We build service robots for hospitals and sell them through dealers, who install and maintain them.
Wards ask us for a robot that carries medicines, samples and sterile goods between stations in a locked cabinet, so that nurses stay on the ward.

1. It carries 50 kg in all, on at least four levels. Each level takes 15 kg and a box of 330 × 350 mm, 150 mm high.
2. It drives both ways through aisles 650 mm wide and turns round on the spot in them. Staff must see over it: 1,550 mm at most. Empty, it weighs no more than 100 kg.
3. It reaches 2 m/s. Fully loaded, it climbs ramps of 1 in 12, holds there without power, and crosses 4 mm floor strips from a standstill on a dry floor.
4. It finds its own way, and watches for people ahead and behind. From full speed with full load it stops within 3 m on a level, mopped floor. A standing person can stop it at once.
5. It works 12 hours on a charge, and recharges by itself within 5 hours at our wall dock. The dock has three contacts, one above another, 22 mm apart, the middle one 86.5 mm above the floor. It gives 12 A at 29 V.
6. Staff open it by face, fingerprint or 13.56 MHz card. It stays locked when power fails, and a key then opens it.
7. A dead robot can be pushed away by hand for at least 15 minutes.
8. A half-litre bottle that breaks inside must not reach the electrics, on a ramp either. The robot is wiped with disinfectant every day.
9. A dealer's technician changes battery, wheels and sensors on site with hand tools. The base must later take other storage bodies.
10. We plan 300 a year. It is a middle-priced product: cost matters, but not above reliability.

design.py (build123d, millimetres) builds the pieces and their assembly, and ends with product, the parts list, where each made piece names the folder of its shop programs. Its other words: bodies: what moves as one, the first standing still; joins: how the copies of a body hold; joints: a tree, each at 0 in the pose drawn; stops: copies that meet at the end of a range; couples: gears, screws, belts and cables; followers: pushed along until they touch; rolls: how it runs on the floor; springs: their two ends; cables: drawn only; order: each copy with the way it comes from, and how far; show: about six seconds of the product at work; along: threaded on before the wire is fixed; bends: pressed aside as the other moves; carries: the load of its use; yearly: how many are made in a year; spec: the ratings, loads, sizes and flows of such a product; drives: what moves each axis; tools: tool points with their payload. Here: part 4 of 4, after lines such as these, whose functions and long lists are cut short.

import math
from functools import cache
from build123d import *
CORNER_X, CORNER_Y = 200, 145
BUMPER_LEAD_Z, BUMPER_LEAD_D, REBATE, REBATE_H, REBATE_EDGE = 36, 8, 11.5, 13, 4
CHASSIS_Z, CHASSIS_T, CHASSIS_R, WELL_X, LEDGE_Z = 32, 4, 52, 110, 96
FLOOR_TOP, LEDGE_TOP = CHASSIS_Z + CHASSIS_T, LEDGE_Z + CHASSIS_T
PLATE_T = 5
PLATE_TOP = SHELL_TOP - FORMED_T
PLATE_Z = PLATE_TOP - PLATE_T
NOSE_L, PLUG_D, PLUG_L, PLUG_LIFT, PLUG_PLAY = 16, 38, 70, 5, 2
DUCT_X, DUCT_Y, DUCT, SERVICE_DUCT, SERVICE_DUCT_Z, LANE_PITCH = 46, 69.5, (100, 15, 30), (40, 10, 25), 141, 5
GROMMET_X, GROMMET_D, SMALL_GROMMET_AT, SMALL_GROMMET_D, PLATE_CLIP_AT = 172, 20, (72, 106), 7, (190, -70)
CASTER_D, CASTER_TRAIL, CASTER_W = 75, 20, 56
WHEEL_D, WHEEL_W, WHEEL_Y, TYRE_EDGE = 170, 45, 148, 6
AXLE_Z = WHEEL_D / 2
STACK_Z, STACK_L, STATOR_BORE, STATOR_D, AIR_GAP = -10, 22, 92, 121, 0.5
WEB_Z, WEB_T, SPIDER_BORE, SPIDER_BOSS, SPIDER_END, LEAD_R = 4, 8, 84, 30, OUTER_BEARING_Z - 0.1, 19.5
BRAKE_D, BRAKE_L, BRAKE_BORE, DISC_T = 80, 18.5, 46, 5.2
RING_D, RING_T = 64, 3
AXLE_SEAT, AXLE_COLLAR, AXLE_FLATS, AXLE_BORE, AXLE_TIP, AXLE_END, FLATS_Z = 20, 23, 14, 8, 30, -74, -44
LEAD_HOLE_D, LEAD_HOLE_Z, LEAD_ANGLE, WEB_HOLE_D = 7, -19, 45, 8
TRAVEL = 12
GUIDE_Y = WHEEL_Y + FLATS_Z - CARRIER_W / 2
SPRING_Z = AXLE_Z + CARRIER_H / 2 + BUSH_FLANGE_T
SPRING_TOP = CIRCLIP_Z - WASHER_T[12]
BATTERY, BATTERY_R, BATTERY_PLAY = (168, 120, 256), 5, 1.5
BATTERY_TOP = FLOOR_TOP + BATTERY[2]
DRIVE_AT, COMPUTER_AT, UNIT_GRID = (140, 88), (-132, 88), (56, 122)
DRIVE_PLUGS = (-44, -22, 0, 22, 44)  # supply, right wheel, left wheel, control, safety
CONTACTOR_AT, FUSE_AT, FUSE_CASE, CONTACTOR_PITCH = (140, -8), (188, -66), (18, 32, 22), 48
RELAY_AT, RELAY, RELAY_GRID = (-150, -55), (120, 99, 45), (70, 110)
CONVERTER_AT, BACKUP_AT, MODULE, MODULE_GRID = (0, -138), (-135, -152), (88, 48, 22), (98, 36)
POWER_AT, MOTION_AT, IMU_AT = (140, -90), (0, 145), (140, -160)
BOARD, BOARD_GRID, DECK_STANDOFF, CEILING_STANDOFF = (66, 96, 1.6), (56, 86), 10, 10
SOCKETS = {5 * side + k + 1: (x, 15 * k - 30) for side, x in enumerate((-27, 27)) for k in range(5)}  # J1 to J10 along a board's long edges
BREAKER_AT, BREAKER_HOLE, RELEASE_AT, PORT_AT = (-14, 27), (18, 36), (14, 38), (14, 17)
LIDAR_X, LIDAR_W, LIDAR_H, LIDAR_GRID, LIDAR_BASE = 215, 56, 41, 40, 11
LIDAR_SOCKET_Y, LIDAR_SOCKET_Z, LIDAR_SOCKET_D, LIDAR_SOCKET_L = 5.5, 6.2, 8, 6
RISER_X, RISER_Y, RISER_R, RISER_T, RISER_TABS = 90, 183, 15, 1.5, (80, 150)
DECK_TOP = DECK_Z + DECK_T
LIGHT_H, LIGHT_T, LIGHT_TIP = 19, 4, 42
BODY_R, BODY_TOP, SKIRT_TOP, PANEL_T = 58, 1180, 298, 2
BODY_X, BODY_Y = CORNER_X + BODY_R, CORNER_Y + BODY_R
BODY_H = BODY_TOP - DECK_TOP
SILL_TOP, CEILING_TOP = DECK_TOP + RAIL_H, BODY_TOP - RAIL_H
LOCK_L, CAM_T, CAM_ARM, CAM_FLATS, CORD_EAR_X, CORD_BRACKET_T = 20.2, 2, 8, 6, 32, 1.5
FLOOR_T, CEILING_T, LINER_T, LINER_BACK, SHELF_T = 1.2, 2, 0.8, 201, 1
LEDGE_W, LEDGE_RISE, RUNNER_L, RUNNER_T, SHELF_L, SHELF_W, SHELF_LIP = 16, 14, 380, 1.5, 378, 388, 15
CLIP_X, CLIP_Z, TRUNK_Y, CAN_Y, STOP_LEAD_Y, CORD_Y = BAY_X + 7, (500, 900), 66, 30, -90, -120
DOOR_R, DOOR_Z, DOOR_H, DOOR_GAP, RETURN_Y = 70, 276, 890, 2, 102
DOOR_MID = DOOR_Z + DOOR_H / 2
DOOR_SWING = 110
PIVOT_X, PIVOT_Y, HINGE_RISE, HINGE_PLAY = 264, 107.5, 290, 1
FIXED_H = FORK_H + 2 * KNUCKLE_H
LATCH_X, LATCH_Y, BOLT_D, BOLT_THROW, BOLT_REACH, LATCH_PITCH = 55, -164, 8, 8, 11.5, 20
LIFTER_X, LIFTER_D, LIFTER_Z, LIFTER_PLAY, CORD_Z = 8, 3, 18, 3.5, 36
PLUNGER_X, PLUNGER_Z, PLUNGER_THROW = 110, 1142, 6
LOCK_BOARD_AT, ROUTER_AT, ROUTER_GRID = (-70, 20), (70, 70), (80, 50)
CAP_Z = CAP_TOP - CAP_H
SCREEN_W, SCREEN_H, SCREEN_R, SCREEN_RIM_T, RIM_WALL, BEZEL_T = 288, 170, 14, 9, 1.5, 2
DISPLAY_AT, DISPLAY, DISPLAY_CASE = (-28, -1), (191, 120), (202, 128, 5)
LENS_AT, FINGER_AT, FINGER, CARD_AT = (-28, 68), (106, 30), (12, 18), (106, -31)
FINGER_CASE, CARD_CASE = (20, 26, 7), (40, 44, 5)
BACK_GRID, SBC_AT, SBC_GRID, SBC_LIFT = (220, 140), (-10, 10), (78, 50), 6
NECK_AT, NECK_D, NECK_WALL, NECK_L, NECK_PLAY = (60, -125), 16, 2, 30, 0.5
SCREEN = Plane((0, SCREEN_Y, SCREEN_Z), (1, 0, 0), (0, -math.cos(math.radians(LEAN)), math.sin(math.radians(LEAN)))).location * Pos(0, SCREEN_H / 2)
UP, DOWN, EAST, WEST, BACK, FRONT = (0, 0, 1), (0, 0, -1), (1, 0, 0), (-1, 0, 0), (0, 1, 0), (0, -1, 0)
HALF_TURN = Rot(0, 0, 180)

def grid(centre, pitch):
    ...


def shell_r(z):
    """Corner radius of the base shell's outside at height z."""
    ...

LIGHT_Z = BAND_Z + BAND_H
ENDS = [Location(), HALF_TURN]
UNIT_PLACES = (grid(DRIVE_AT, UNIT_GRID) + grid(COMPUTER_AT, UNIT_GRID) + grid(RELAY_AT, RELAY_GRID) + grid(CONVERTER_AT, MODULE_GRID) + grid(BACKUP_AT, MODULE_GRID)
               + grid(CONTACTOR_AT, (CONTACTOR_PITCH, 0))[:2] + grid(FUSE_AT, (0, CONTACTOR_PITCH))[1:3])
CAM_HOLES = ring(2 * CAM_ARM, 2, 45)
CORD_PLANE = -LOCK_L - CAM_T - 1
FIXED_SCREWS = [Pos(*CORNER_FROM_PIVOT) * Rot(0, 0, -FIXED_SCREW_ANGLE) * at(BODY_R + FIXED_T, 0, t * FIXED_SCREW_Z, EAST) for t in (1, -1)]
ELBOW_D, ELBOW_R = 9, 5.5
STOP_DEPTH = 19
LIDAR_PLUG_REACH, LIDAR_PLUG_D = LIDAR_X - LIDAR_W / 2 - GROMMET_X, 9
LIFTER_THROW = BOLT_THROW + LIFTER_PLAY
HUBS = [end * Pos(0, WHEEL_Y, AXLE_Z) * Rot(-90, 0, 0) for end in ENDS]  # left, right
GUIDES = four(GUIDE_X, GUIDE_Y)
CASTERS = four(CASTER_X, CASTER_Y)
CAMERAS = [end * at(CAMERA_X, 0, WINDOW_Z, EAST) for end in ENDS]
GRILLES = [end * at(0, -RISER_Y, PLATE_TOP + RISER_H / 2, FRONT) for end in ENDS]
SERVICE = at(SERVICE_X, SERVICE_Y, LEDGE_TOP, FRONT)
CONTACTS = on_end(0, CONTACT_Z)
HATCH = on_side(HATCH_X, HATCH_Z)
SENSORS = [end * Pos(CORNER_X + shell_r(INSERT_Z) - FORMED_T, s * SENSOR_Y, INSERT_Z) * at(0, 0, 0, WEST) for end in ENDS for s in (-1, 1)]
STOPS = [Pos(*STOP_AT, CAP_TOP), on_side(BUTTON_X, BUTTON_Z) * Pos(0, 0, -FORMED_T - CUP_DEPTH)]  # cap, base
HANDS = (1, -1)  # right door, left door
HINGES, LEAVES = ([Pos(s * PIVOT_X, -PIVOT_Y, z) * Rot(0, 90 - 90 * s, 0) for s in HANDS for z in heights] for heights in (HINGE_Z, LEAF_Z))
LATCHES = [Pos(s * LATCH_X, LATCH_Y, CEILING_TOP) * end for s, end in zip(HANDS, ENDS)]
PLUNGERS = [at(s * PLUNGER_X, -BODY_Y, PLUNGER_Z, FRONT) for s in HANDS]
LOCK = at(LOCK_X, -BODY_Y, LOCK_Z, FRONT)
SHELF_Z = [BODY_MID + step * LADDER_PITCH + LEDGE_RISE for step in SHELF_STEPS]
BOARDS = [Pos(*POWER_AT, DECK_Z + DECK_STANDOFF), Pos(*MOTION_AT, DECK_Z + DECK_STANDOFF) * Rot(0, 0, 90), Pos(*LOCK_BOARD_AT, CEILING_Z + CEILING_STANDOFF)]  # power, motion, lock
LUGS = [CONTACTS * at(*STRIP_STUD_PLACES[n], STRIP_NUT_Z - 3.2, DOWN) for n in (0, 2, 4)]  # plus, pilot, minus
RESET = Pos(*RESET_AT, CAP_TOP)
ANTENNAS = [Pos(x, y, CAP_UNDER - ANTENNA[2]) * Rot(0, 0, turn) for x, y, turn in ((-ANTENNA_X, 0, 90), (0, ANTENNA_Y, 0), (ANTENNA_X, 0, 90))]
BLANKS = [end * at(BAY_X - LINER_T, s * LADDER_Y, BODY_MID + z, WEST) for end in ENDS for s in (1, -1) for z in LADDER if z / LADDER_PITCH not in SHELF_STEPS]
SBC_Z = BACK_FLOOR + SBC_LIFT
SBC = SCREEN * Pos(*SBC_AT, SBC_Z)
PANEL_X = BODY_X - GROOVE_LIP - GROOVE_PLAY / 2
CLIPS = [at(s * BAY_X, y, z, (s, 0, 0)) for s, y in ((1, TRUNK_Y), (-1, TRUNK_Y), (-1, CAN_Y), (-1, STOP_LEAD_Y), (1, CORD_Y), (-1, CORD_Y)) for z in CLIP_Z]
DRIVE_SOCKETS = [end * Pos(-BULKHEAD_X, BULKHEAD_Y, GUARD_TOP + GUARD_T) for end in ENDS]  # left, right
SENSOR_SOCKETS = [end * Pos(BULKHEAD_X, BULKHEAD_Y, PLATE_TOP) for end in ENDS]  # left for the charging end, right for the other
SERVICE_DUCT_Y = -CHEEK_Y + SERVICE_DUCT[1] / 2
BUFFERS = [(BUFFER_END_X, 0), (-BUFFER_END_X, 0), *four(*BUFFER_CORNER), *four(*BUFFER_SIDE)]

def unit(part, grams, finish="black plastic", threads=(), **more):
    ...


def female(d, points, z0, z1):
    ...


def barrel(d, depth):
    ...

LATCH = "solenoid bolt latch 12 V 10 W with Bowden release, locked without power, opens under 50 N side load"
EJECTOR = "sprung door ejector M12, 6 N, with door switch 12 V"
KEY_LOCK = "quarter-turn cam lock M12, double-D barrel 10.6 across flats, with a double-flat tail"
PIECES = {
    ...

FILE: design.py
    "Lidar": unit("2D lidar 12 V 3 W, 25 m, with field-select inputs and two-channel field output", 120, "#1b2226 plastic",
                  [{"male": False, "d": LIDAR_SOCKET_D, "pitch": 1, "from": [-LIDAR_W / 2, y, LIDAR_SOCKET_Z], "to": [LIDAR_SOCKET_L + 1 - LIDAR_W / 2, y, LIDAR_SOCKET_Z]} for y in (LIDAR_SOCKET_Y, -LIDAR_SOCKET_Y)]),
    "Depth camera": unit("stereo depth camera USB 5 V 2 W", 60, "#2b3438 paint"),
    "Corner sensor": unit("infrared range sensor 5 V, RS485", 4),
    "Inertial sensor": unit("inertial sensor 5 V", 15, "red paint"),
    "Bumper switch": unit("safety edge 24 V with 8k2 end resistor, 570 mm, switches after 1.5 mm, 5 mm overtravel", 40, "yellow rubber", material="rubber EPDM"),
    "Fan": unit("fan 40x10 12 V 1 W", 14),
    "Loudspeaker": unit("loudspeaker 40 mm 8 ohm 3 W", 28),
    "LED bar": unit("LED light bar 12 V 2 W, blue", 22, "white plastic"),
    "LED tape": unit("LED tape 12 V 3 W, blue", 20, "white plastic"),
    "Latch": unit(LATCH, 130, "zinc steel", female(3, [(s * LATCH_PITCH / 2, 0) for s in (1, -1)], 0, 8)),
    "Latch bolt": unit(LATCH, 24, "stainless steel"),
    "Latch lifter": unit(LATCH, 1.3, "stainless steel"),
    "Ejector": unit(EJECTOR, 16, "nickel", barrel(12, 30)),
    "Ejector pin": unit(EJECTOR, 1, "black plastic"),
    "Key lock": unit(KEY_LOCK, 12, "chrome", barrel(12, 20)),
    "Lock plug": unit(KEY_LOCK, 8, "chrome", female(4, [(0, 0)], 0.2 - LOCK_L - CAM_T, 9.2 - LOCK_L - CAM_T)),
    "Router": unit("Wi-Fi, 4G and LoRa router 12 V 4 W", 180, "dark grey paint", female(3, grid((0, 0), ROUTER_GRID), 0, 8)),
    "Antenna": unit("self-adhesive wide-band strip antenna 100x20", 4),
    "Display": unit("8.9 inch touch display 1920x1200, 5 V 3 W", 240, "#05523f plastic"),
    "Display computer": unit("single-board computer 12 V 5 W", 55, "green plastic"),
    "Fingerprint reader": unit("optical fingerprint module 3.3 V", 8, "#8c2f2f plastic"),
    "Card reader": unit("13.56 MHz IC card reader 5 V", 10, "green plastic"),
    "Face camera": unit("face camera module USB 5 V", 3),
}


def copies(name, *numbers):
    """copies("Pin", 4) is Pin-1 to Pin-4; copies("Pin", 3, 4) is Pin-3 to Pin-4."""
    first, last = numbers if len(numbers) == 2 else (1, numbers[0])
    return [f"{name}-{n}" for n in range(first, last + 1)]


def share(name, count, k):
    """The k-th set of `count` copies."""
    return copies(name, count * (k - 1) + 1, count * k)


def of(k, *names):
    return [f"{name}-{k}" for name in names]


# ---------------------------------------------------------------- mechanism

SIDES = {1: "left", 2: "right"}
DOORS = {1: "right", 2: "left"}
FIXED_LEAVES = copies("Fixed leaf", 2) + copies("Left fixed leaf", 2)
BODIES, JOINTS, STOPS_MET, JOINS, SPRINGS, FOLLOWERS, COUPLES = {"frame": ["Chassis-1"]}, [], [], [], [], [], []
BENDS = [["Seam gasket-1", "Door skin-2"]]


def joint(name, kind, parent, parts, place, axis, **more):
    BODIES[name] = parts
    JOINTS.append({"name": name, "type": kind, "on": parent, "moves": name, "at": list(place), "axis": list(axis), **more})


def stop(name, value, *between):
    STOPS_MET.append({"joint": name, "at": value, "between": list(between)})


def join(kind, parts, *others):
    """Joins each of the parts to the other, or to its own one of the others."""
    JOINS.extend([part, others[n * len(others) // len(parts)], kind] for n, part in enumerate(parts))


for k, side in SIDES.items():
    y = WHEEL_Y if k == 1 else -WHEEL_Y
    joint(f"{side} suspension", "slide", "frame", of(k, "Carrier", "Axle clamp", "Axle", "Key", "Axle plug", "Stator hub", "Stator", "Brake", "Encoder head", "Wave washer")
          + share("Guide bush", 2, k) + share("Bush screw", 4, k) + share("Clamp screw", 2, k) + share("Brake screw", 3, k) + share("Bearing inner ring", 2, k), (0, math.copysign(GUIDE_Y, y), AXLE_Z), UP, range=[-TRAVEL, TRAVEL])
    joint(f"{side} wheel", "hinge", f"{side} suspension", of(k, "Hub shell", "Hub cover", "Tyre", "Rotor", "Brake disc", "Encoder ring", "Lip seal")
          + share("Cover screw", 6, k) + share("Disc screw", 3, k) + share("Bearing outer ring", 2, k), (0, y, AXLE_Z), BACK)
    stop(f"{side} suspension", -TRAVEL, f"Guide bush-{2 * k}", f"Drop stop-{2 * k}")
    stop(f"{side} suspension", TRAVEL, f"Guide bush-{2 * k}", f"Bump stop-{2 * k}")
    SPRINGS += [{"copy": f"Spring-{n}", "from": ["frame", [*GUIDES[n - 1], SPRING_TOP]], "to": [f"{side} suspension", [*GUIDES[n - 1], SPRING_Z]]} for n in (2 * k - 1, 2 * k)]
    join("glue", of(k, "Tyre", "Rotor", "Encoder ring"), f"Hub shell-{k}")
    join("glue", of(k, "Stator", "Encoder head"), f"Stator hub-{k}")
    join("press", of(k, "Stator hub", "Key"), f"Axle-{k}")
    join("glue", of(k, "Axle plug"), f"Axle-{k}")
    join("press", share("Bearing outer ring", 2, k), *of(k, "Hub shell", "Hub cover"))
    join("press", of(k, "Lip seal"), f"Hub cover-{k}")
    join("weld", of(k, "Inner cheek", "Outer cheek"), f"Wheel guard-{k}")  # TIG stitches along the outside corners
    join("snap", of(k, "Drive plug", "Sensor plug"), *of(k, "Drive socket", "Sensor socket"))

for n, (x, y) in enumerate(CASTERS, 1):
    joint(f"caster {n} swivel", "hinge", "frame", of(n, "Caster fork"), (x, y, LEDGE_Z - 11), UP)
    joint(f"caster {n} wheel", "hinge", f"caster {n} swivel", of(n, "Caster wheel"), (x + CASTER_TRAIL, y, CASTER_D / 2), BACK)

for (k, side), s in zip(DOORS.items(), HANDS):
    core, pan = f"{side.title()} door core-1", f"{side.title()} door pan-1"
    # Seals and ejector put 6 N on the bolt's side. Besides its coil and the key, the closing door lifts it against the latch's own spring
    joint(f"{side} latch", "slide", "frame", of(k, "Latch bolt"), (s * LATCH_X, LATCH_Y, CEILING_TOP), UP, range=[0, BOLT_THROW])
    joint(f"{side} lifter", "slide", "frame", of(k, "Latch lifter"), (s * (LATCH_X + LIFTER_X), LATCH_Y, CEILING_TOP + CORD_Z), UP, range=[0, LIFTER_THROW])
    COUPLES.append({"follows": f"{side} lifter", "drive": "key", "ratio": LIFTER_THROW / 90, "cable": True})
    FOLLOWERS.append({"joint": f"{side} latch", "between": of(k, "Latch bolt", "Latch lifter"), "toward": -1})
    BENDS += [[gasket_name, pan] for gasket_name in of(k, "Side gasket") + copies("Cross gasket", 2)] + [[gasket_name, f"Door skin-{k}"] for gasket_name in copies("Cross gasket", 2)]
    joint(f"{side} door", "hinge", "frame", [core, pan] + of(k, "Door skin", "Striker") + share("Door leaf", 2, k) + share("Hinge bush", 4, k) + share("Leaf screw", 4, k) + share("Striker nut", 2, k) + share("Striker screw", 2, k)
          + ["Seam gasket-1"] * (side == "right"), (s * PIVOT_X, -PIVOT_Y, DOOR_MID), (0, 0, s), range=[0, DOOR_SWING], after={f"{side} latch": BOLT_THROW}, holds_by="hand")
    joint(f"{side} ejector", "slide", "frame", of(k, "Ejector pin"), (s * PLUNGER_X, -BODY_Y, PLUNGER_Z), FRONT, range=[0, PLUNGER_THROW])
    FOLLOWERS.append({"joint": f"{side} ejector", "between": [f"Ejector pin-{k}", pan], "toward": 1})
    stop(f"{side} door", DOOR_SWING, f"Door leaf-{2 * k}", FIXED_LEAVES[2 * k - 1])
    join("glue", [core, *share("Door leaf", 2, k)], f"Door skin-{k}")
    join("glue", [pan] * 3, core, *share("Door leaf", 2, k))
    join("press", share("Striker nut", 2, k), pan)

for k, name in ((1, "cap stop"), (2, "base stop")):
    joint(name, "slide", "frame", of(k, "Stop button"), STOPS[k - 1].position, -Plane(STOPS[k - 1]).z_dir, range=[0, 3], holds_by=of(k, "Stop button", "Stop switch"))
# All four magnets hold the hatch, and it tips out before it is taken away
joint("hatch", "slide", "frame", ["Hatch-1"], HATCH.position, Plane(HATCH).z_dir, range=[0, 30], loose=True, holds_by=["Hatch-1", "Magnet-1"])
joint("brake release", "slide", "frame", ["Release button-1"], (SERVICE * Pos(*RELEASE_AT)).position, BACK, range=[0, 2], holds_by=of(1, "Release button", "Release switch"))
joint("reset", "slide", "frame", ["Reset button-1"], RESET.position, DOWN, range=[0, 2])
joint("key", "hinge", "frame", of(1, "Lock plug", "Key cam", "Cam washer", "Cam screw"), LOCK.position, FRONT, range=[0, 90], holds_by="hand")

join("press", copies("Ledge stud", 20), "Chassis-1")
join("press", copies("Rail nut", 16), "Front sill-1", "Front header-1", *copies("Back rail", 2))
join("press", copies("Tray standoff", 8), "Deck-1")
join("press", copies("Ceiling standoff", 4), "Ceiling-1")
join("press", copies("Strip stud", 6), *copies("Charging strip", 3))
join("press", copies("Cap stud", 4), "Cap plate-1")
join("press", copies("Back insert", 4), "Back core-1")  # melted in by their knurls
join("press", copies("Terminal insert", 8), "Screen back-1", "Screen rim-1")  # melted in by their knurls
join("glue", copies("Hinge pin", 4), *FIXED_LEAVES)  # for good, with a high-strength retaining compound; a door comes off with its hinges, whose screws it covers when shut
join("press", copies("Hinge bush", 8), *copies("Door leaf", 4))
join("snap", copies("Grommet", 2) + copies("Small grommet", 2), "Top plate-1")
join("snap", copies("Ceiling plug", 4), "Ceiling-1")
join("glue", ["Service duct-1"], "Inner cheek-2")
join("glue", ["Thermal pad-1"], "Deck-1")
join("snap", ["Breaker-1"], "Service panel-1")
join("glue", copies("Battery pad", 2), "Chassis-1")
join("glue", copies("Strap pad", 2), *copies("Battery strap", 2))
join("press", copies("Bump stop", 4), *copies("Guide post", 4))
join("glue", copies("Cable clip", len(CLIPS)), "Liner-1")
join("glue", copies("Cable clip", len(CLIPS) + 1, len(CLIPS) + 2) + copies("Cable duct", 2), "Top plate-1")
join("glue", ["Tray seal-1"], "Spill tray-1")
join("rests", ["Spill tray-1"], "Bay floor-1")
join("glue", ["Seam gasket-1"], "Door skin-1")
join("glue", copies("Magnet", 4), "Hatch frame-1")
# The camera windows are bedded in silicone, and are cut out to change a camera
join("glue", of(1, "Hatch frame", "Button cup", "Contact block") + copies("Corner insert", 4) + copies("Camera window", 2) + copies("Bumper", 2) + copies("Bumper switch", 2), "Base shell-1")
join("glue", copies("Corner sensor", 4), "Corner insert-1", "Corner insert-4", "Corner insert-3", "Corner insert-2")
join("glue", copies("LED bar", 2), *copies("End skirt", 2))
join("glue", copies("Light strip", 2) * 2, "Hinge upright-1", "Hinge upright-2", "Upright-2", "Upright-1")
join("glue", copies("Side gasket", 2), *copies("Hinge upright", 2))
join("glue", copies("Cross gasket", 2), "Front sill-1", "Front header-1")
join("glue", ["Back skin-1"], "Back core-1")
join("glue", ["Glow ring-1", "Cap plate-1", "Cable neck-1", "Stand fascia-1", *copies("Lean sign", 2), *copies("Antenna", 3), *copies("Cap buffer", len(BUFFERS))], "Cap-1")
join("glue", ["LED tape-1"], "Glow ring-1")
join("glue", of(1, "Screen rim", "Display", "Fingerprint reader", "Card reader"), "Bezel-1")
join("glue", ["Face camera-1"], "Screen rim-1")
for k in (1, 2, 3):
    join("rests", [f"Shelf-{k}"] * 2, *share("Shelf runner", 2, k))


# ---------------------------------------------------------------- order of assembly

def put(parts, way=None, travel=30, **more):
    parts = [parts] if isinstance(parts, str) else parts
    return {"put": parts, **({"from": list(way), "travel": travel} if way else {}), **more}


def group(name, *steps):
    return {"group": name, "steps": list(steps)}


def outward(place):
    return tuple(Plane(place).z_dir)


def back_from(way):
    return tuple(-v for v in way)


def drive_steps(k):
    """One hub drive, built on the bench, offered up from below and clamped in its carrier."""
    out, key_way = outward(HUBS[k - 1]), tuple(Plane(HUBS[k - 1]).x_dir)
    inward = back_from(out)
    return [
        group(f"stator {k}", put(f"Stator hub-{k}"), put(f"Stator-{k}", out, 40), put(of(k, "Brake", "Brake disc"), inward), put(share("Brake screw", 3, k), out), put(f"Encoder head-{k}", out)),
        group(f"rotor {k}", put(f"Hub shell-{k}"), put(f"Tyre-{k}", out, 60), put(of(2 * k - 1, "Bearing inner ring", "Bearing outer ring"), inward, 60), put(f"Encoder ring-{k}", inward, 50), put(f"Rotor-{k}", inward, 40)),
        group(f"cover {k}", put(f"Hub cover-{k}"), put(of(2 * k, "Bearing inner ring", "Bearing outer ring"), out)),
        group(f"carrier {k}", put(f"Carrier-{k}"), put(share("Guide bush", 2, k), UP, 60), put(share("Bush screw", 4, k), UP)),
        # The lead goes in first, and its cores are joined to stator, brake and encoder while these lie open
        # Then both halves of the hub slide on by hand, the cover over the lead; the seal follows on a fitting sleeve that covers the flats
        group(f"drive {k}", put(f"Axle-{k}"), put(f"Axle plug-{k}", inward), put(f"Key-{k}", key_way), put(f"@stator {k}", out, 60), put(f"@rotor {k}", out, 60), put(f"Wave washer-{k}", inward, 70), put(f"@cover {k}", inward, 70),
              put(share("Cover screw", 6, k) + share("Disc screw", 3, k), inward), put(f"Lip seal-{k}", inward, 60)),
        # The posts are tightened with their carrier on them
        put(f"@carrier {k}", UP, 150), put(share("Guide washer", 2, k), DOWN), put(share("Guide screw", 2, k), DOWN),
        # The clamp's screws are tightened in turn to 10 Nm, and no further
        put(f"@drive {k}", DOWN, 180), put(f"Axle clamp-{k}", DOWN, 60), put(share("Clamp screw", 2, k), DOWN, 60),
    ]


def rail(k, name):
    """The first steps of a cross rail's group."""
    return put(name), put(copies("Rail nut", 4 * k - 3, 4 * k - 2), UP), put(copies("Rail nut", 4 * k - 1, 4 * k), DOWN)


def door_steps(k, s):
    # Each door is bonded in a fixture that sets its shape. It is hung open, and its seam is set by shims under the fixed leaves; here it is shut
    side, inward = DOORS[k].title(), (-s, 0, 0)
    return [
        group(f"pan {k}", put(f"{side} door pan-1"), put(share("Striker nut", 2, k), FRONT)),
        group(f"door {k}", put(f"Door skin-{k}"), put(f"{side} door core-1", BACK, 130), put(share("Door leaf", 2, k), BACK, 60), put(share("Hinge bush", 4, k)[::2], DOWN, 22), put(share("Hinge bush", 4, k)[1::2], UP, 22),
              put(f"@pan {k}", path=[[0, 5, 0], [-s * 100, 130, 0]]),
              put(share("Leaf screw", 4, k), inward), put(f"Striker-{k}", BACK), put(share("Striker screw", 2, k), BACK), *[put("Seam gasket-1", inward)] * (k == 1)),
        put(f"@door {k}", path=[[s * 3, 0, 0], [0, -130, 0]], aside={f"Latch bolt-{k}": [0, 0, BOLT_THROW]}),
        *[put(pin, path=[[0, 0, FIXED_H], [0, 20, 0], [s * 30, 0, 0]]) for pin in share("Hinge pin", 2, k)],
    ]


SIDE_OUT, END_OUT, FACE_OUT = outward(HATCH), outward(CONTACTS), outward(SCREEN)
END_WAYS = {1: EAST, 2: WEST}
ORDER = [
    put("Chassis-1"), put(copies("Ledge stud", 20), UP),
    put(copies("Pillar", 4) + copies("Side stay", 2), UP), put(copies("Pillar foot screw", 4) + copies("Stay screw", 4), DOWN),
    *[put(of(n, "Caster plate", "Caster fork", "Caster wheel"), DOWN, 60) for n in (1, 2, 3, 4)], put(copies("End stay", 2), DOWN, 60),
    *[put(f"Ledge nut-{n}", path=[[0, 0, -10], [0, way * 14, 0], [0, 0, -80]]) for n, way in enumerate((1, 1, -1, -1) * 4, 1)], put(copies("Ledge nut", 17, 20), DOWN, 60),
    put(copies("Guide post", 4), UP), put(copies("Drop stop", 4), UP, 150), *drive_steps(1), *drive_steps(2),
    put(copies("Bump stop", 4), UP, 70), put(copies("Spring", 4), UP, 70), put(copies("Spring washer", 4), UP), put(copies("Circlip", 4), WEST, 25),
    *[group(f"guard {k}", put(f"Wheel guard-{k}"), put(f"Inner cheek-{k}", back_from(way)), put(f"Outer cheek-{k}", way)) for k, way in ((1, BACK), (2, FRONT))],
    put("@guard 1", UP, 160), put("@guard 2", UP, 160), put(copies("Guard screw", 8), UP), put(copies("Battery pad", 2), UP, 60),
    # The chassis is wired and tried while it lies open: motor and service leads clip into the sockets on the guards
    put("Service duct-1", UP, 80), put(copies("Drive socket", 2), UP), put(copies("Socket screw", 4), UP),
    put("Service panel-1", UP), put(copies("Service screw", 2), UP), put(["Breaker-1", "Service port-1"], FRONT, 45), put(of(1, "Release switch", "Release button"), FRONT, 45), put(copies("Panel nut", 2), BACK, 20),
    *[group(f"strip {k}", put(f"Charging strip-{k}"), put(share("Strip stud", 2, k), END_OUT)) for k in (1, 2, 3)],
    group("contacts", put("Contact block-1"), *[put(f"@strip {k}", END_OUT) for k in (1, 2, 3)],
          *[put(parts, back_from(END_OUT)) for parts in (copies("Strip washer", 6), copies("Strip nut", 6), copies("Strip lug", 3), copies("Lug washer", 3), copies("Strip nut", 7, 9))]),
    group("hatch frame", put("Hatch frame-1"), put(copies("Magnet", 4), SIDE_OUT)),
    group("riser 1", put("Riser-1"), put("Fan-1", BACK), put(share("Grille screw", 4, 1), FRONT), put(share("Grille nut", 4, 1), BACK)),
    group("riser 2", put("Riser-2"), put("Loudspeaker-1", FRONT), put(share("Grille screw", 4, 2), BACK), put(share("Grille nut", 4, 2), FRONT)),
    group("top plate", put("Top plate-1"), put(copies("Grommet", 2) + copies("Small grommet", 2), UP), put(copies("Slot post", 4) + copies("Lidar", 2) + copies("Sensor socket", 2), UP),
          put(copies("Lidar screw", 8) + copies("Socket screw", 5, 8), UP), *[put(share("Lidar plug", 2, k), back_from(way), 10) for k, way in END_WAYS.items()],
          put(copies("Post washer", 4) + copies("Camera bracket", 2), DOWN), put(copies("Post screw", 4) + copies("Bracket screw", 4), DOWN),
          put(copies("Cable duct", 2) + copies("Cable clip", len(CLIPS) + 1, len(CLIPS) + 2), DOWN), put("@riser 1", UP, 60), put("@riser 2", UP, 60)),
    group("base cover", put("Base shell-1"), put("@top plate", DOWN, 220), put(copies("Rim screw", 8), UP),
          *[put(f"Corner insert-{n}", (x, y, 0)) for n, (x, y) in enumerate(((1, -1), (-1, -1), (-1, 1), (1, 1)), 1)],
          *[put(share("Corner sensor", 2, k), back_from(way), 15) for k, way in END_WAYS.items()],
          *[put(parts, way, 40) for k, way in END_WAYS.items() for parts in (f"Depth camera-{k}", share("Camera screw", 2, k), f"Camera window-{k}")],
          put("@hatch frame", back_from(SIDE_OUT)), put("Button cup-1", back_from(SIDE_OUT)), put(of(2, "Stop switch", "Stop button"), SIDE_OUT, 50), put("Large panel nut-2", back_from(SIDE_OUT)), put("@contacts", back_from(END_OUT)),
          *[step for k, way in END_WAYS.items() for step in (put(f"Bumper switch-{k}", way, 120), put(f"Bumper-{k}", way, 120))]),
    # The cover is wired on the bench, upside down, to its own two sockets; no lead joins it to the chassis
    put("@base cover", UP, 170), put(copies("Guide washer", 5, 8), UP), put(copies("Pillar head screw", 4) + copies("Guide screw", 5, 8), UP),
    put(share("Shell screw", 2, 1), SIDE_OUT), put(share("Shell screw", 2, 2), (0, -SIDE_OUT[1], SIDE_OUT[2])), put("Hatch-1", SIDE_OUT),
    group("back sill", *rail(3, "Back rail-1")), group("back header", *rail(4, "Back rail-2")),
    group("sill", *rail(1, "Front sill-1"), put(["Key lock-1", "Lock plug-1"], FRONT), *[put(part, BACK) for part in ("Cord bracket-1", "Panel nut-3", *of(1, "Key cam", "Cam washer", "Cam screw"))]),
    *[group(f"skirt {k}", put(f"End skirt-{k}"), put(f"LED bar-{k}", back_from(way))) for k, way in END_WAYS.items()],
    group("back", put("Back core-1"), put(copies("Back insert", 4), FRONT), put("Back skin-1", UP, DOOR_H + 10)),
    group("deck", put("Deck-1"), put(copies("Tray standoff", 8), DOWN), put("Thermal pad-1", UP),
          put(of(1, "Servo drive", "Contactor", "Fuse holder", "Computer", "Safety relay", "Converter", "Release pack", "Inertial sensor", "Power board", "Motion board"), UP),
          put(copies("Unit screw", len(UNIT_PLACES)) + copies("Sensor screw", 2) + copies("Board screw", 8), UP)),
    group("cabinet", put("@deck"), put("Deck band-1", DOWN, 40), put(copies("Band screw", 4), DOWN),
          put(copies("Hinge upright", 2) + copies("Upright", 2), UP, 40), put(copies("Upright screw", 8), DOWN),
          put("@sill", UP, BODY_H), put("@back sill", UP, BODY_H), put(copies("Sill screw", 4), DOWN),
          # Skirts and end panels are bedded in their grooves with a bead of silicone
          put("@skirt 1", UP, BODY_H), put("@skirt 2", UP, BODY_H), put(copies("End panel", 2), UP, BODY_H), *[put(f"Light strip-{k}", way) for k, way in END_WAYS.items()],
          put("@back", BACK, 130), put(copies("Back screw", 2), FRONT)),
    put("@cabinet", UP, 40), put(copies("Post washer", 5, 8), UP), put(copies("Post screw", 5, 8), UP),
    # These four plugs are all that joins the cabinet's wiring to the base's
    put(copies("Drive plug", 2) + copies("Sensor plug", 2), UP, 60),
    group("liner", put("Liner-1"), *[put(f"Cable clip-{n}", outward(clip)) for n, clip in enumerate(CLIPS, 1)]), put("@liner", UP, BODY_H),
    *[step for k, way in END_WAYS.items() for step in (put([f"Shelf runner-{n}" for n in range(k, 7, 2)], back_from(way)), put([s for n in range(k, 7, 2) for s in share("Runner screw", 2, n)], back_from(way)))],
    *[put(share("Blank screw", len(BLANKS) // 2, k), back_from(way)) for k, way in END_WAYS.items()],
    group("header", *rail(2, "Front header-1"), *[put(of(k, "Ejector", "Ejector pin"), FRONT, 40) for k in (1, 2)], put(copies("Panel nut", 4, 5), BACK)),
    group("ceiling", put("Ceiling-1"), put(copies("Ceiling standoff", 4), DOWN), *[put(of(k, "Latch", "Latch bolt", "Latch lifter"), UP) for k in (1, 2)], put(["Router-1", "Lock board-1"], UP),
          put(copies("Ceiling screw", 8), DOWN), put(share("Board screw", 4, 3), UP)),
    group("roof", put("Top frame-1"), put("@header", DOWN), put("@back header", DOWN), put(copies("Header screw", 4), UP), put("@ceiling", DOWN, 100), put(copies("Bay screw", 5, 8), DOWN)),
    put("@roof", UP, 100), put(copies("Upright screw", 9, 16), UP), put(copies("Back screw", 3, 4), path=[[0, -100, 0], [0, 0, 80]]),
    group("terminal back", put("Screen back-1"), put(copies("Terminal insert", 4), FACE_OUT), put("Display computer-1", FACE_OUT), put(copies("Computer screw", 4), FACE_OUT),
          put(copies("Screen foot", 2), DOWN, 70), put(copies("Gusset screw", 4), FACE_OUT)),
    group("terminal", put("Screen rim-1"), put(copies("Terminal insert", 5, 8), back_from(FACE_OUT)), put("Bezel-1", FACE_OUT), put(of(1, "Display", "Fingerprint reader", "Card reader", "Face camera"), back_from(FACE_OUT)),
          put("@terminal back", back_from(FACE_OUT)), put(copies("Terminal screw", 4), back_from(FACE_OUT), 45)),
    group("cap plate", put("Cap plate-1"), put(copies("Cap stud", 4), UP), put(copies("Cap spacer", 4), DOWN)),
    group("glow ring", put("Glow ring-1"), put("LED tape-1", UP)),
    group("cap", put("Cap-1"), put("@cap plate", DOWN), put("@glow ring", DOWN), put(of(1, "Stop switch", "Stop button"), UP), put("Large panel nut-1", DOWN),
          put(of(1, "Reset switch", "Reset button"), UP), put("Panel nut-6", DOWN), put(copies("Antenna", 3), DOWN), put(copies("Cap buffer", len(BUFFERS)), DOWN),
          put(["Cable neck-1", "Stand fascia-1", *copies("Lean sign", 2)], UP), put("@terminal", UP), put(copies("Foot screw", 4), DOWN)),
    put("@cap", UP, 60), put(copies("Cap screw", 4), DOWN, 100), put(copies("Ceiling plug", 4), DOWN),
    # The battery goes in, and comes out, through the open doors
    *[group(f"strap {k}", put(f"Battery strap-{k}"), put(f"Strap pad-{k}", DOWN, 80)) for k in (1, 2)],
    put("Battery-1", path=[[0, 0, SILL_TOP - FLOOR_TOP + 10], [0, -2 * BODY_Y, 0]]), put("@strap 1", UP, 90), put("@strap 2", UP, 90), put(copies("Strap screw", 4), path=[[0, 0, 100], [0, -2 * BODY_Y, 0]]),
    put("Bay floor-1", path=[[0, 0, 20], [0, -2 * BODY_Y - 20, 0]]), put(copies("Bay screw", 4), UP),
    group("spill tray", put("Spill tray-1"), put("Tray seal-1", DOWN)), put("@spill tray", path=[[0, 0, 5], [0, -2 * BODY_Y - 20, 0]]),
    put(copies("Shelf", 3), path=[[0, 0, SHELF_LIP + 5], [0, -SHELF_W - 40, 0]]),
    put(copies("Side gasket", 2), FRONT), put(copies("Cross gasket", 2), FRONT),
    *[step for n, hinge in enumerate(HINGES, 1) for step in (put(FIXED_LEAVES[n - 1], Plane(hinge).x_dir), put(share("Hinge screw", 2, n), outward(hinge * FIXED_SCREWS[0])))],
    *door_steps(1, 1), *door_steps(2, -1),
]


# ---------------------------------------------------------------- harness

RED, BLUE, GREY, YELLOW, ORANGE, JET = (f"{colour} rubber" for colour in ("red", "blue", "grey", "yellow", "orange", "black"))
BEND = 3.2  # radius over diameter


def lead(d, finish, start, route, end, place=Location(), bodies=("frame",) * 3, radius=None):
    """A cable along straight legs with rounded corners, on the bodies of its start, run and end. The leg "z150" runs to that height, "z" to the far end's, and "x,z" in both at once."""
    corners = [Vector(start)]
    for leg in route.split():
        corner = list(corners[-1])
        for word in leg.split(","):
            axis = "xyz".index(word[0])
            corner[axis] = float(word[1:] or tuple(end)[axis])
        corners.append(Vector(corner))
    ways = [(b - a).normalized() for a, b in zip(corners, corners[1:])]
    stations = [(bodies[0], corners[0], ways[0])]
    for corner, before, after in zip(corners[1:], ways, ways[1:]):
        reach = (radius or BEND * d) * math.tan(math.radians(before.get_angle(after)) / 2)
        stations += [(bodies[1], corner - before * reach, before), (bodies[1], corner + after * reach, after)]
    stations.append((bodies[2], corners[-1], ways[-1]))
    frame = Plane(place)
    return {"d": d, "finish": finish, "through": [[body, [round(c, 2) for c in frame.from_local_coords(point)], [round(c, 3) for c in frame.from_local_coords(way) - frame.origin]] for body, point, way in stations]}


def spot(place, *point):
    return tuple((place * Pos(*point)).position)


def on_deck(unit_at, x, y, z):
    return unit_at[0] + x, unit_at[1] + y, DECK_TOP + z


def battery(y):
    return BATTERY[0] / 2 + 10, y, BATTERY_TOP - 12


def drive(plug, x):
    return on_deck(DRIVE_AT, x - 14, DRIVE_PLUGS[plug], 40)


def computer(port, row):
    return on_deck(COMPUTER_AT, -UNIT_GRID[0] / 2 - 15, 20 * (port - 3), 12 + 16 * row)


def relay(terminal, side):
    return on_deck(RELAY_AT, 14 * (terminal - 3), side * RELAY[1] / 2, 34)


def module(unit_at, end, y):
    return on_deck(unit_at, end * MODULE[0] / 2, y, 12)


def socket(board, number, along=0):
    return spot(BOARDS[board], SOCKETS[number][0], SOCKETS[number][1] + along, BOARD[2])


def breaker(x, y):
    return spot(SERVICE, BREAKER_AT[0] + x, BREAKER_AT[1] + y, -36)


def pin(bulkhead, x, y):
    """On the underside of a bulkhead socket."""
    return spot(bulkhead, x, y, -PLATE_T)


def gland(bulkhead, x, y):
    """On the top of its plug."""
    return spot(bulkhead, x, y, PLUG_LIFT + PLUG_L)


def ducted(d, finish, k, start, route, column, row):
    """A lead of the cover, given for the charging end and turned to end k: into its lane of the duct, and up into the sensor socket."""
    lane = {"y": DUCT_Y + (column - 0.5) * (LANE_PITCH + 1), "z": PLATE_Z - 7 - row * LANE_PITCH}
    return lead(d, finish, start, route.format(**lane) + " x y z", pin(SENSOR_SOCKETS[0], 10 * column - 5, 4 * row - 2.5), ENDS[k - 1])

def end_leads(k):
    """Both corner sensors, bumper, lidar fields, lidar data and depth camera of one end, and the loudspeaker or the fan."""
    far, near = (spot(sensor, 0, 0, 8) for sensor in SENSORS[:2])
    data, fields = ((GROMMET_X, s * LIDAR_SOCKET_Y, PLATE_TOP + LIDAR_SOCKET_Z - LIDAR_PLUG_D / 2) for s in (-1, 1))
    return [
        ducted(2, GREY, k, far, f"x230 z{{z}} x{PLATE_CLIP_AT[0]} y{{y}}", 0, 0),
        ducted(2, GREY, k, near, "x230 z{z} x200 y{y}", 1, 0),
        ducted(2, YELLOW, k, (CORNER_X + shell_r(BUMPER_LEAD_Z), 0, BUMPER_LEAD_Z), "x248 z128 x196 y{y} z{z}", 0, 1),
        ducted(3, YELLOW, k, fields, "z{z} y{y}", 0, 2),
        ducted(4, BLUE, k, data, "z{z} y{y}", 0, 3),
        ducted(3, BLUE, k, spot(CAMERAS[0], 0, 0, -4), "x204 y-34,z{z} x184 y{y}", 0, 4),  # its loop lets the camera out through the window
        lead(2, JET, spot(GRILLES[1], -16, 0, -RISER_T - 10), "y122 x56 x{},y{} z160 x44 x,y z".format(*SMALL_GROMMET_AT), pin(SENSOR_SOCKETS[0], 11, 6), ENDS[k - 1]),
    ]


def motor_lead(k):
    """A free loop between the battery and the guard's inner cheek."""
    return lead(7, ORANGE, spot(HUBS[0], ELBOW_R, 0, AXLE_END - ELBOW_R), "x68 z138 x,y z", pin(DRIVE_SOCKETS[0], 0, -7), ENDS[k - 1], (f"{SIDES[k]} suspension", "frame", "frame"))


def hub_leads(k):
    """The cores of the motor's lead: up the bore and the slanted hole, to the three phases, the brake, the encoder, and the Hall sensors and thermistor."""
    z, over = AXLE_END + 8, WEB_Z + WEB_T + 2.5
    inside = {"place": HUBS[k - 1], "bodies": [f"{SIDES[k]} suspension"] * 3}
    return [
        *[lead(2, finish, (0, y, z), f"z{LEAD_HOLE_Z} x{-LEAD_R},z{LEAD_HOLE_Z + LEAD_R} z x,y", (-STATOR_BORE / 2 - 3, 3 * y, over), **inside) for y, finish in ((-2.1, RED), (0, YELLOW), (2.1, BLUE))],
        lead(1.5, JET, (-2.2, 0, z), f"z{LEAD_HOLE_Z - 1} x,z", (-BRAKE_BORE / 2, 0, LEAD_HOLE_Z + 20), **inside),
        *[lead(1.5, GREY, (2.2, y, z), f"z{LEAD_HOLE_Z + 1} x{2.2 - LEAD_R},z{LEAD_HOLE_Z + LEAD_R + 1} z y{26 * y} x,y", end, **inside)
          for y, end in ((0.75, (-11, RING_D / 2 - 4, over)), (-0.75, (-STATOR_BORE / 2 + 7, -30, over)))],
    ]


def release_cord(k, s):
    """A 1 mm wire from the key's cam to a latch's lifter, in a lined sheath between the bracket's ear and the latch's socket; the sheath has no bend under R30."""
    x, y = CAM_HOLES[k - 1]
    route = f"x{s * 137} x{s * CLIP_X},y{CORD_Y} z x{s * 155},y x"
    mouth = spot(LATCHES[k - 1], 15, 0, CORD_Z)
    wire = lead(1, "steel", spot(LOCK, x, y, CORD_PLANE), route, mouth, bodies=("key", "frame", "frame"), radius=30)
    turn = lead(1, "steel", mouth, "x z", spot(LATCHES[k - 1], LIFTER_X + LIFTER_D / 2 + 0.5, 0, LIFTER_Z + 1), bodies=("frame", "frame", f"{DOORS[k]} lifter"))
    wire["through"] += turn["through"][1:]
    return [wire, lead(4, JET, spot(LOCK, s * CORD_EAR_X, y, CORD_PLANE), route, mouth, radius=30)]


POWER, MOTION, LOCKS = range(3)
LEFT_DRIVE, RIGHT_DRIVE = DRIVE_SOCKETS
LEFT_SENSORS, RIGHT_SENSORS = SENSOR_SOCKETS
LUG_ENDS = [spot(lug, 16, 0, 2.3) for lug in LUGS]

# Rails
#   25.6 V, 40 A breaker: battery > right drive plug > breaker > contactor > servo drive, 34 A peak, on 6 mm2 throughout
#   25.6 V, 4 A: contactor's input stud > 6 mm2 link > 10 A blade fuse > 1.5 mm2 > power board J1, which has its own 6.3 A fuse
#   24 V regulated, 1.5 A: power board J5 (3.15 A fuse, and a plug unlike the 12 V ones) > converter > safety relay, contactor's coil, the drive's logic and brake feed, and the release pack's charger
#   12 V, 2.4 A of 3 A, power board U1: computer (J2), which feeds both lidars and, at 5 V, both depth cameras; motion board (J3); fan (J6)
#   12 V, 2.4 A of 3 A, power board U2 (J4): lock board > lights, router, terminal and the latches, which are pulsed in turn
#   5 V, 0.2 A: step-down converter on the motion board; 3.3 V, 0.05 A: regulators on the motion board and the lock board
#   Charge, 29 V 12 A on 2.5 mm2: top and bottom strips > left sensor plug > the battery's charge switch, which closes on the middle strip's pilot signal
# Drives and inputs
#   Each wheel's phases (7 A rated, 17 A peak), Hall sensors, thermistor and encoder: a 14-core lead with a loop for the suspension > its drive plug > its channel of the servo drive
#   Each encoder and set of Hall sensors also goes from the drive plug to the safety relay, which so has each wheel's speed and direction twice
#   Brakes (0.5 A each): 24 V > the safety relay's two delayed contacts > the drive's brake output > release switch > both drive plugs > the brake cores of each motor's lead
#   Latched in, the release switch feeds the brakes from the release pack alone, for 20 minutes, whatever else is dead; its second contact blocks the drive
#   Servo drive: CAN from the motion board (J2); safe stop 1 (undelayed), and safe torque off, logic supply and brake feed (delayed) from the safety relay, each on two channels
#   Safety relay: both stop buttons (two normally closed channels), each bumper (8k2 edge input), each lidar's field, and the reset button
#   On a stop the undelayed outputs open at once, and the drive brakes with 125 N whatever CAN says: 1.4 m/s2 empty, 0.9 m/s2 with 50 kg
#   The relay watches that ramp, and tells the motion board (J3); at standstill, or as soon as a wheel is above the ramp, it cuts contactor, torque and brake feed
#   From 2 m/s the loaded robot stands after 0.2 + 2.2 = 2.4 m on the level, and from 1 m/s after 0.1 + 2.1 = 2.2 m down a full ramp
#   The relay selects each lidar's field by the measured speed: sized for the ramp up to 1 m/s, and 2.7 m from there on
#   After a knock the relay mutes that bumper only while both wheels back away from it at under 0.1 m/s; after a stop button it waits for the reset
#   Corner sensors: RS485 on the motion board (J6 to J9); inertial sensor: J4; battery data: J10; computer: J5; each of these and CAN (J2) has a TVS array at its socket
#   Latches (0.8 A): switches Q1 and Q2 of the lock board (J2, J3); door switches in the ejectors: J4, J5; lights: Q3 (J6 to J8)
#   Loudspeaker and service port: computer; display, readers and face camera: display computer
CABLES = [
    # Chassis: motors; breaker, brake release and service port, through the duct on the right guard
    motor_lead(1), motor_lead(2), *hub_leads(1), *hub_leads(2),
    lead(4.5, RED, breaker(0, -10), f"y{SERVICE_DUCT_Y} x90,z132 x40 x,y z", pin(RIGHT_DRIVE, 10, 5)),
    lead(4.5, RED, breaker(0, 10), f"y{SERVICE_DUCT_Y} x42 x,y z", pin(RIGHT_DRIVE, 4, 9)),
    lead(4.5, GREY, spot(SERVICE, *RELEASE_AT, -20), f"y-146 x108,y{SERVICE_DUCT_Y},z143 x44 x,y z", pin(RIGHT_DRIVE, -3, 10)),
    lead(3, BLUE, spot(SERVICE, *PORT_AT, -20), f"y-142 x158 y{SERVICE_DUCT_Y} z148.5 x44 x,y z", pin(RIGHT_DRIVE, -9, 7)),
    # Cover: sensors of both ends, charging strips and the base's stop button, through the ducts under the top plate
    *end_leads(1), *end_leads(2),
    ducted(3, RED, 1, LUG_ENDS[0], "y{y} z{z}", 1, 1),
    ducted(2, GREY, 1, LUG_ENDS[1], "y60 z100 x234,y{y},z120 z{z}", 1, 2),
    ducted(3, JET, 1, LUG_ENDS[2], "y68 z102 x220,y{y},z116 z{z}", 1, 3),
    ducted(3, YELLOW, 2, spot(HALF_TURN * STOPS[1], 0, 0, -STOP_DEPTH), "y100 x176 z{z} y{y}", 1, 2),
    # Deck, with the leads tied together where they run side by side: motors, main supply and charging
    lead(7, ORANGE, gland(LEFT_DRIVE, 0, -7), "z304 x50 y152 x y z", drive(2, 9)),
    lead(7, ORANGE, gland(RIGHT_DRIVE, -10, -7), "z306 y-154 x y z", drive(1, 9)),
    lead(4.5, RED, battery(-37), "x110 y x z", gland(RIGHT_DRIVE, -4, 11)),
    lead(4.5, RED, gland(RIGHT_DRIVE, -12, 3), "z282 x102 z250 y z x", on_deck(CONTACTOR_AT, -12, 0, 48)),
    lead(4.5, RED, on_deck(CONTACTOR_AT, 12, 0, 48), "x184 z250 y z290 x z", drive(0, 8)),
    lead(4.5, JET, battery(37), "x190 y4 z248 y z296 x z", drive(0, -2)),
    lead(3, RED, gland(LEFT_SENSORS, 12, -7), "z282 y108 x106 z306 y z x", battery(12)),
    lead(3, JET, gland(LEFT_SENSORS, 12, -1), "z278 x112 y44 z304 y z x", battery(20)),
    lead(2, GREY, gland(LEFT_SENSORS, 12, 5), "z264 x90 y x106 z x", battery(4)),
    # Supply of the electronics
    lead(4.5, RED, on_deck(CONTACTOR_AT, -9, -3, 46), "y-32 x,z y", on_deck(FUSE_AT, 0, FUSE_CASE[1] / 2, 14)),
    lead(2.5, RED, on_deck(FUSE_AT, 0, -FUSE_CASE[1] / 2, 14), "y z268 x z", socket(POWER, 1, -2)),
    lead(2.5, JET, battery(-29), "x z300 y z", socket(POWER, 1, 2)),
    lead(4, JET, socket(POWER, 2), "z286 x-204 y z x", computer(1, 0)),
    lead(3, JET, socket(POWER, 3), "z260 x138 y-30 x96 y x z", socket(MOTION, 1)),
    lead(3, JET, socket(POWER, 5), "z267 x90 z287 y-88 x56 z y x", module(CONVERTER_AT, 1, 8)),
    lead(3, JET, module(CONVERTER_AT, -1, 12), "x-72 z292 x z y", relay(6, -1)),
    lead(2, JET, module(CONVERTER_AT, -1, -14), "x", module(BACKUP_AT, 1, 0)),
    lead(2, JET, socket(POWER, 6), "z258 y-102 z290 x y z", gland(RIGHT_SENSORS, -12, -5)),
    # Stop circuit: base button, bumpers, lidar fields and wheel speeds in; undelayed stop, delayed outputs, contactor and motion board out
    lead(3, YELLOW, gland(RIGHT_SENSORS, 12, 5), "z x-86 y-128 x y", relay(5, -1)),
    lead(2, YELLOW, gland(LEFT_SENSORS, -12, -7), "z290 y100 x y28 z y", relay(2, 1)),
    lead(2, YELLOW, gland(RIGHT_SENSORS, 6, 11), "z y-150 x y", relay(3, -1)),
    lead(3, YELLOW, gland(LEFT_SENSORS, -4, -11), "z280 y104 x z306 y6 z y", relay(1, 1)),
    lead(3, YELLOW, gland(RIGHT_SENSORS, 12, -1), "z270 y-116 z294 x z y", relay(2, -1)),
    lead(3, YELLOW, gland(LEFT_DRIVE, -12, -1), "z280 x-90 y28 z244 x z y", relay(3, 1)),
    lead(3, YELLOW, gland(RIGHT_DRIVE, 10, 9), "z280 x-78 y-124 z244 x z y", relay(0, -1)),
    lead(3, YELLOW, relay(6, 1), "y6 z306 y-86 x y z", drive(4, -8)),
    lead(4, YELLOW, relay(5, 1), "y28 z296 y100 x y z", drive(4, 8)),
    lead(2.5, YELLOW, relay(4, -1), "y-122 z296 x108 y-36 z x y", on_deck(CONTACTOR_AT, 0, -18, 20)),
    lead(2, YELLOW, relay(4, 1), "y2 z308 y x z", socket(MOTION, 3)),
    # Brakes and their release
    lead(2.5, GREY, gland(RIGHT_DRIVE, 2, -13), "z286 y-98 x98 y50 x156 y x z", drive(3, 10)),
    lead(2, GREY, gland(RIGHT_DRIVE, 8, -9), "z294 y-98 x88 y z276 x z", gland(LEFT_DRIVE, 10, 5)),
    lead(2, RED, gland(RIGHT_DRIVE, 12, 3), "z274 x-82 y z x", module(BACKUP_AT, 1, -12)),
    # Data
    lead(3, GREY, socket(MOTION, 2, -3), "z286 y86 x y z", drive(3, 0)),
    lead(2, GREY, socket(MOTION, 4), "z276 y104 x92 z256 y x z", on_deck(IMU_AT, 0, 0, 12)),
    lead(3, GREY, socket(MOTION, 5), "z y152 x-186 y x", computer(5, 1)),
    lead(2, GREY, battery(29), "x142 z306 y x z", socket(MOTION, 10)),
    lead(2, GREY, gland(LEFT_SENSORS, 6, 11), "z264 x46 y x z", socket(MOTION, 6)),
    lead(2, GREY, gland(LEFT_SENSORS, 0, 13), "z268 x42 y x z", socket(MOTION, 7)),
    lead(2, GREY, gland(RIGHT_SENSORS, -6, -11), "z290 x6 y-96 x98 y x z", socket(MOTION, 8)),
    lead(2, GREY, gland(RIGHT_SENSORS, -12, 3), "z262 y-114 x88 z238 y126 z258 x y z", socket(MOTION, 9)),
    lead(4, BLUE, gland(LEFT_SENSORS, -10, 1), "z268 x-36 y120 z296 x-128 y x-188 z x", computer(1, 1)),
    lead(4, BLUE, gland(RIGHT_SENSORS, 8, -9), "z292 y-110 x-192 y z x", computer(4, 1)),
    lead(3, BLUE, gland(LEFT_SENSORS, -8, 9), "z274 x-86 y148 x-186 y102 z y x", computer(2, 0)),
    lead(3, BLUE, gland(RIGHT_SENSORS, 0, -1), "z284 x-198 y52 z y x", computer(4, 0)),
    lead(3, BLUE, gland(RIGHT_DRIVE, 12, -3), "z300 x-90 y-2 z x-188 y x", computer(2, 1)),
    lead(2, GREY, gland(LEFT_SENSORS, 2, 3), "z272 y152 x-186 z y x", computer(5, 0)),
    # Cabinet trunk: up through the clips on the liner, and over the ceiling
    lead(4, JET, socket(POWER, 4), f"z270 y34 x{CLIP_X} y{TRUNK_Y} z1106 y32 x-10 z1146 x y z", socket(LOCKS, 1, -2.5)),
    lead(3, GREY, socket(MOTION, 2, 3), f"z286 y90 x-174 y{CAN_Y} x{-CLIP_X} z1138 y x z", socket(LOCKS, 1, 2.5)),
    lead(4, BLUE, computer(3, 1), f"x-226 y60 x{-CLIP_X} z384 y{TRUNK_Y},z394 z1108 y108 x10 x20,z x138 y x", (ROUTER_AT[0] + ROUTER_GRID[0] / 2 + 8, ROUTER_AT[1], CEILING_TOP + 12)),
    lead(4, YELLOW, relay(1, -1), f"y-140 x-226 z386 y{STOP_LEAD_Y} x{-CLIP_X} z1106 y-118 x-136 y z x", spot(STOPS[0], 8, 0, 3.5 - STOP_DEPTH)),
    lead(2, YELLOW, spot(STOPS[0], 0, 8, 3.5 - STOP_DEPTH), "y18 x z1174 y z", spot(RESET, 0, 0, -20)),
    # Antennas: above the metal, under the plastic cap
    lead(1.5, JET, (ROUTER_AT[0] - 30, ROUTER_AT[1] + 20, CEILING_TOP + 32), "z1188 y22 x y z", spot(ANTENNAS[0], 0, 0, 0)),
    lead(1.5, JET, (ROUTER_AT[0], ROUTER_AT[1] + 20, CEILING_TOP + 32), "z1188 y x z", spot(ANTENNAS[1], 0, 0, 0)),
    lead(1.5, JET, (ROUTER_AT[0] + 30, ROUTER_AT[1] + 20, CEILING_TOP + 32), "z1188 x y z", spot(ANTENNAS[2], 0, 0, 0)),
    # Latches, door switches and lights
    lead(2.5, JET, socket(LOCKS, 2), "z1129 x-70 y-60 x y,z", (LATCH_X, LATCH_Y + 12, CEILING_TOP + 24)),
    lead(2.5, JET, socket(LOCKS, 3), "z1134 x,y-110 y,z", (-LATCH_X, LATCH_Y + 12, CEILING_TOP + 24)),
    lead(2, GREY, socket(LOCKS, 4), "z x-20 y-90 x y", spot(PLUNGERS[0], 0, 0, -30)),
    lead(2, GREY, socket(LOCKS, 5), "z x,y-100 y", spot(PLUNGERS[1], 0, 0, -30)),
    lead(2.5, GREY, socket(LOCKS, 6), "z1150 x230 z x", (PANEL_X - PANEL_T - 2, LOCK_BOARD_AT[1] + SOCKETS[6][1], LIGHT_Z + LIGHT_H / 2)),
    lead(2.5, GREY, socket(LOCKS, 7), "z1156 x-230 z x", (PANEL_T + 2 - PANEL_X, LOCK_BOARD_AT[1] + SOCKETS[7][1], LIGHT_Z + LIGHT_H / 2)),
    lead(2, GREY, socket(LOCKS, 8), "z1191 x z", (-BODY_X - 4.5, LOCK_BOARD_AT[1], CAP_Z + 1.5)),
    lead(3, JET, socket(LOCKS, 9), "z1134 x11,y z x", (ROUTER_AT[0] - ROUTER_GRID[0] / 2 - 8, ROUTER_AT[1], CEILING_TOP + 12)),
    # Through the terminal's neck
    lead(3, JET, socket(LOCKS, 10), f"z1162 x{NECK_AT[0] - 2.5},y{NECK_AT[1]} z1250 x,y,z", spot(SBC, 20, -SBC_GRID[1] / 2 - 4, 0.8)),
    lead(4, BLUE, (ROUTER_AT[0], ROUTER_AT[1] - ROUTER_GRID[1] / 2 - 8, CEILING_TOP + 12), f"x{NECK_AT[0] + 2},y{NECK_AT[1]} z1250 x,y,z", spot(SBC, SBC_GRID[0] / 2 - 2, -18, 5.5)),
    lead(1, GREY, (DISPLAY_AT[0] - 40, SBC_AT[1], -BEZEL_T - DISPLAY_CASE[2]), "z-18 x z", (SBC_AT[0] - 30, SBC_AT[1], SBC_Z + 1.6), SCREEN),
    lead(2, GREY, (*FINGER_AT, -BEZEL_T - FINGER_CASE[2]), "z-20 x60,y x,z", (SBC_AT[0] + SBC_GRID[0] / 2 + 4, SBC_AT[1] + 10, SBC_Z + 5), SCREEN),
    lead(2, GREY, (*CARD_AT, -BEZEL_T - CARD_CASE[2]), "z-20 x60,y x,z", (SBC_AT[0] + SBC_GRID[0] / 2 + 4, SBC_AT[1] - 10, SBC_Z + 5), SCREEN),
    lead(2, GREY, (*LENS_AT, -SCREEN_RIM_T - 4), "z-22 y z", (LENS_AT[0], SBC_AT[1] + 22, SBC_Z + 1.6), SCREEN),
    # Bowden cords from the key to both latches
    *release_cord(1, 1), *release_cord(2, -1),
]

BOLTS = [f"{side} latch" for side in DOORS.values()]
DRAWN = dict.fromkeys(BOLTS, BOLT_THROW)
SHOW = [
    {"move": {"roll": -400}, "seconds": 1.5},
    *[{"light": True, "move": {latch: BOLT_THROW}, "seconds": 0.2} for latch in BOLTS],
    {"move": {"right door": DOOR_SWING, "left door": DOOR_SWING, **DRAWN}, "seconds": 1.4},
    {"move": {"right door": 0, "left door": 0, **DRAWN}, "seconds": 1.2},
    {"move": dict.fromkeys(BOLTS, 0), "seconds": 0.3},
    {"move": {"roll": -380, **{f"caster {n} swivel": 180 for n in (1, 2, 3, 4)}}, "seconds": 0.6},
    {"move": {"roll": 0}, "seconds": 1.2},
]

product = {
    "name": "Hospital delivery robot",
    "yearly": 300,
    "pieces": PIECES,
    "bodies": BODIES,
    "joins": JOINS,
    "joints": JOINTS,
    "stops": STOPS_MET,
    "springs": SPRINGS,
    "followers": FOLLOWERS,
    "couples": COUPLES,
    "bends": BENDS,
    "drives": [
        *[{"joint": f"{side} wheel", "by": of(k, "Stator", "Rotor"), "rated": 6, "peak": 15, "speed": 1350, "brake": True} for k, side in SIDES.items()],
        *[{"joint": f"{side} latch", "by": of(k, "Latch", "Latch bolt"), "rated": 8, "peak": 15, "speed": 80} for k, side in DOORS.items()],
    ],
    "rolls": {"along": list(EAST), "wheels": [[f"{side} wheel", f"Tyre-{k}"] for k, side in SIDES.items()] + [[f"caster {n} wheel", f"Caster wheel-{n}"] for n in (1, 2, 3, 4)]},
    # The 50 kg are spread over the floor and the three shelves; they are taken together on the middle shelf, half way up the bay
    "tools": [{"on": "Shelf-2", "at": [0, 0, SHELF_Z[1] + SHELF_T], "payload_kg": 50}],
    "carries": [{"on": [f"Shelf-{k}"], "newtons": 150} for k in (1, 2, 3)] + [{"on": ["Bay floor-1"], "newtons": 150}],
    "cables": CABLES,
    "order": ORDER,
    "show": SHOW,
    # 85% of 1152 Wh last 12 hours at 82 W: 63 W through the converters (base 28, cabinet 19, 24 V rail 16) at 90%, and 12 W for driving a quarter of the time
    "spec": {"grams": 80000, "size": [550, 440, 1390], "volts": 25.6, "watts": 480, "run_hours": 12},
}
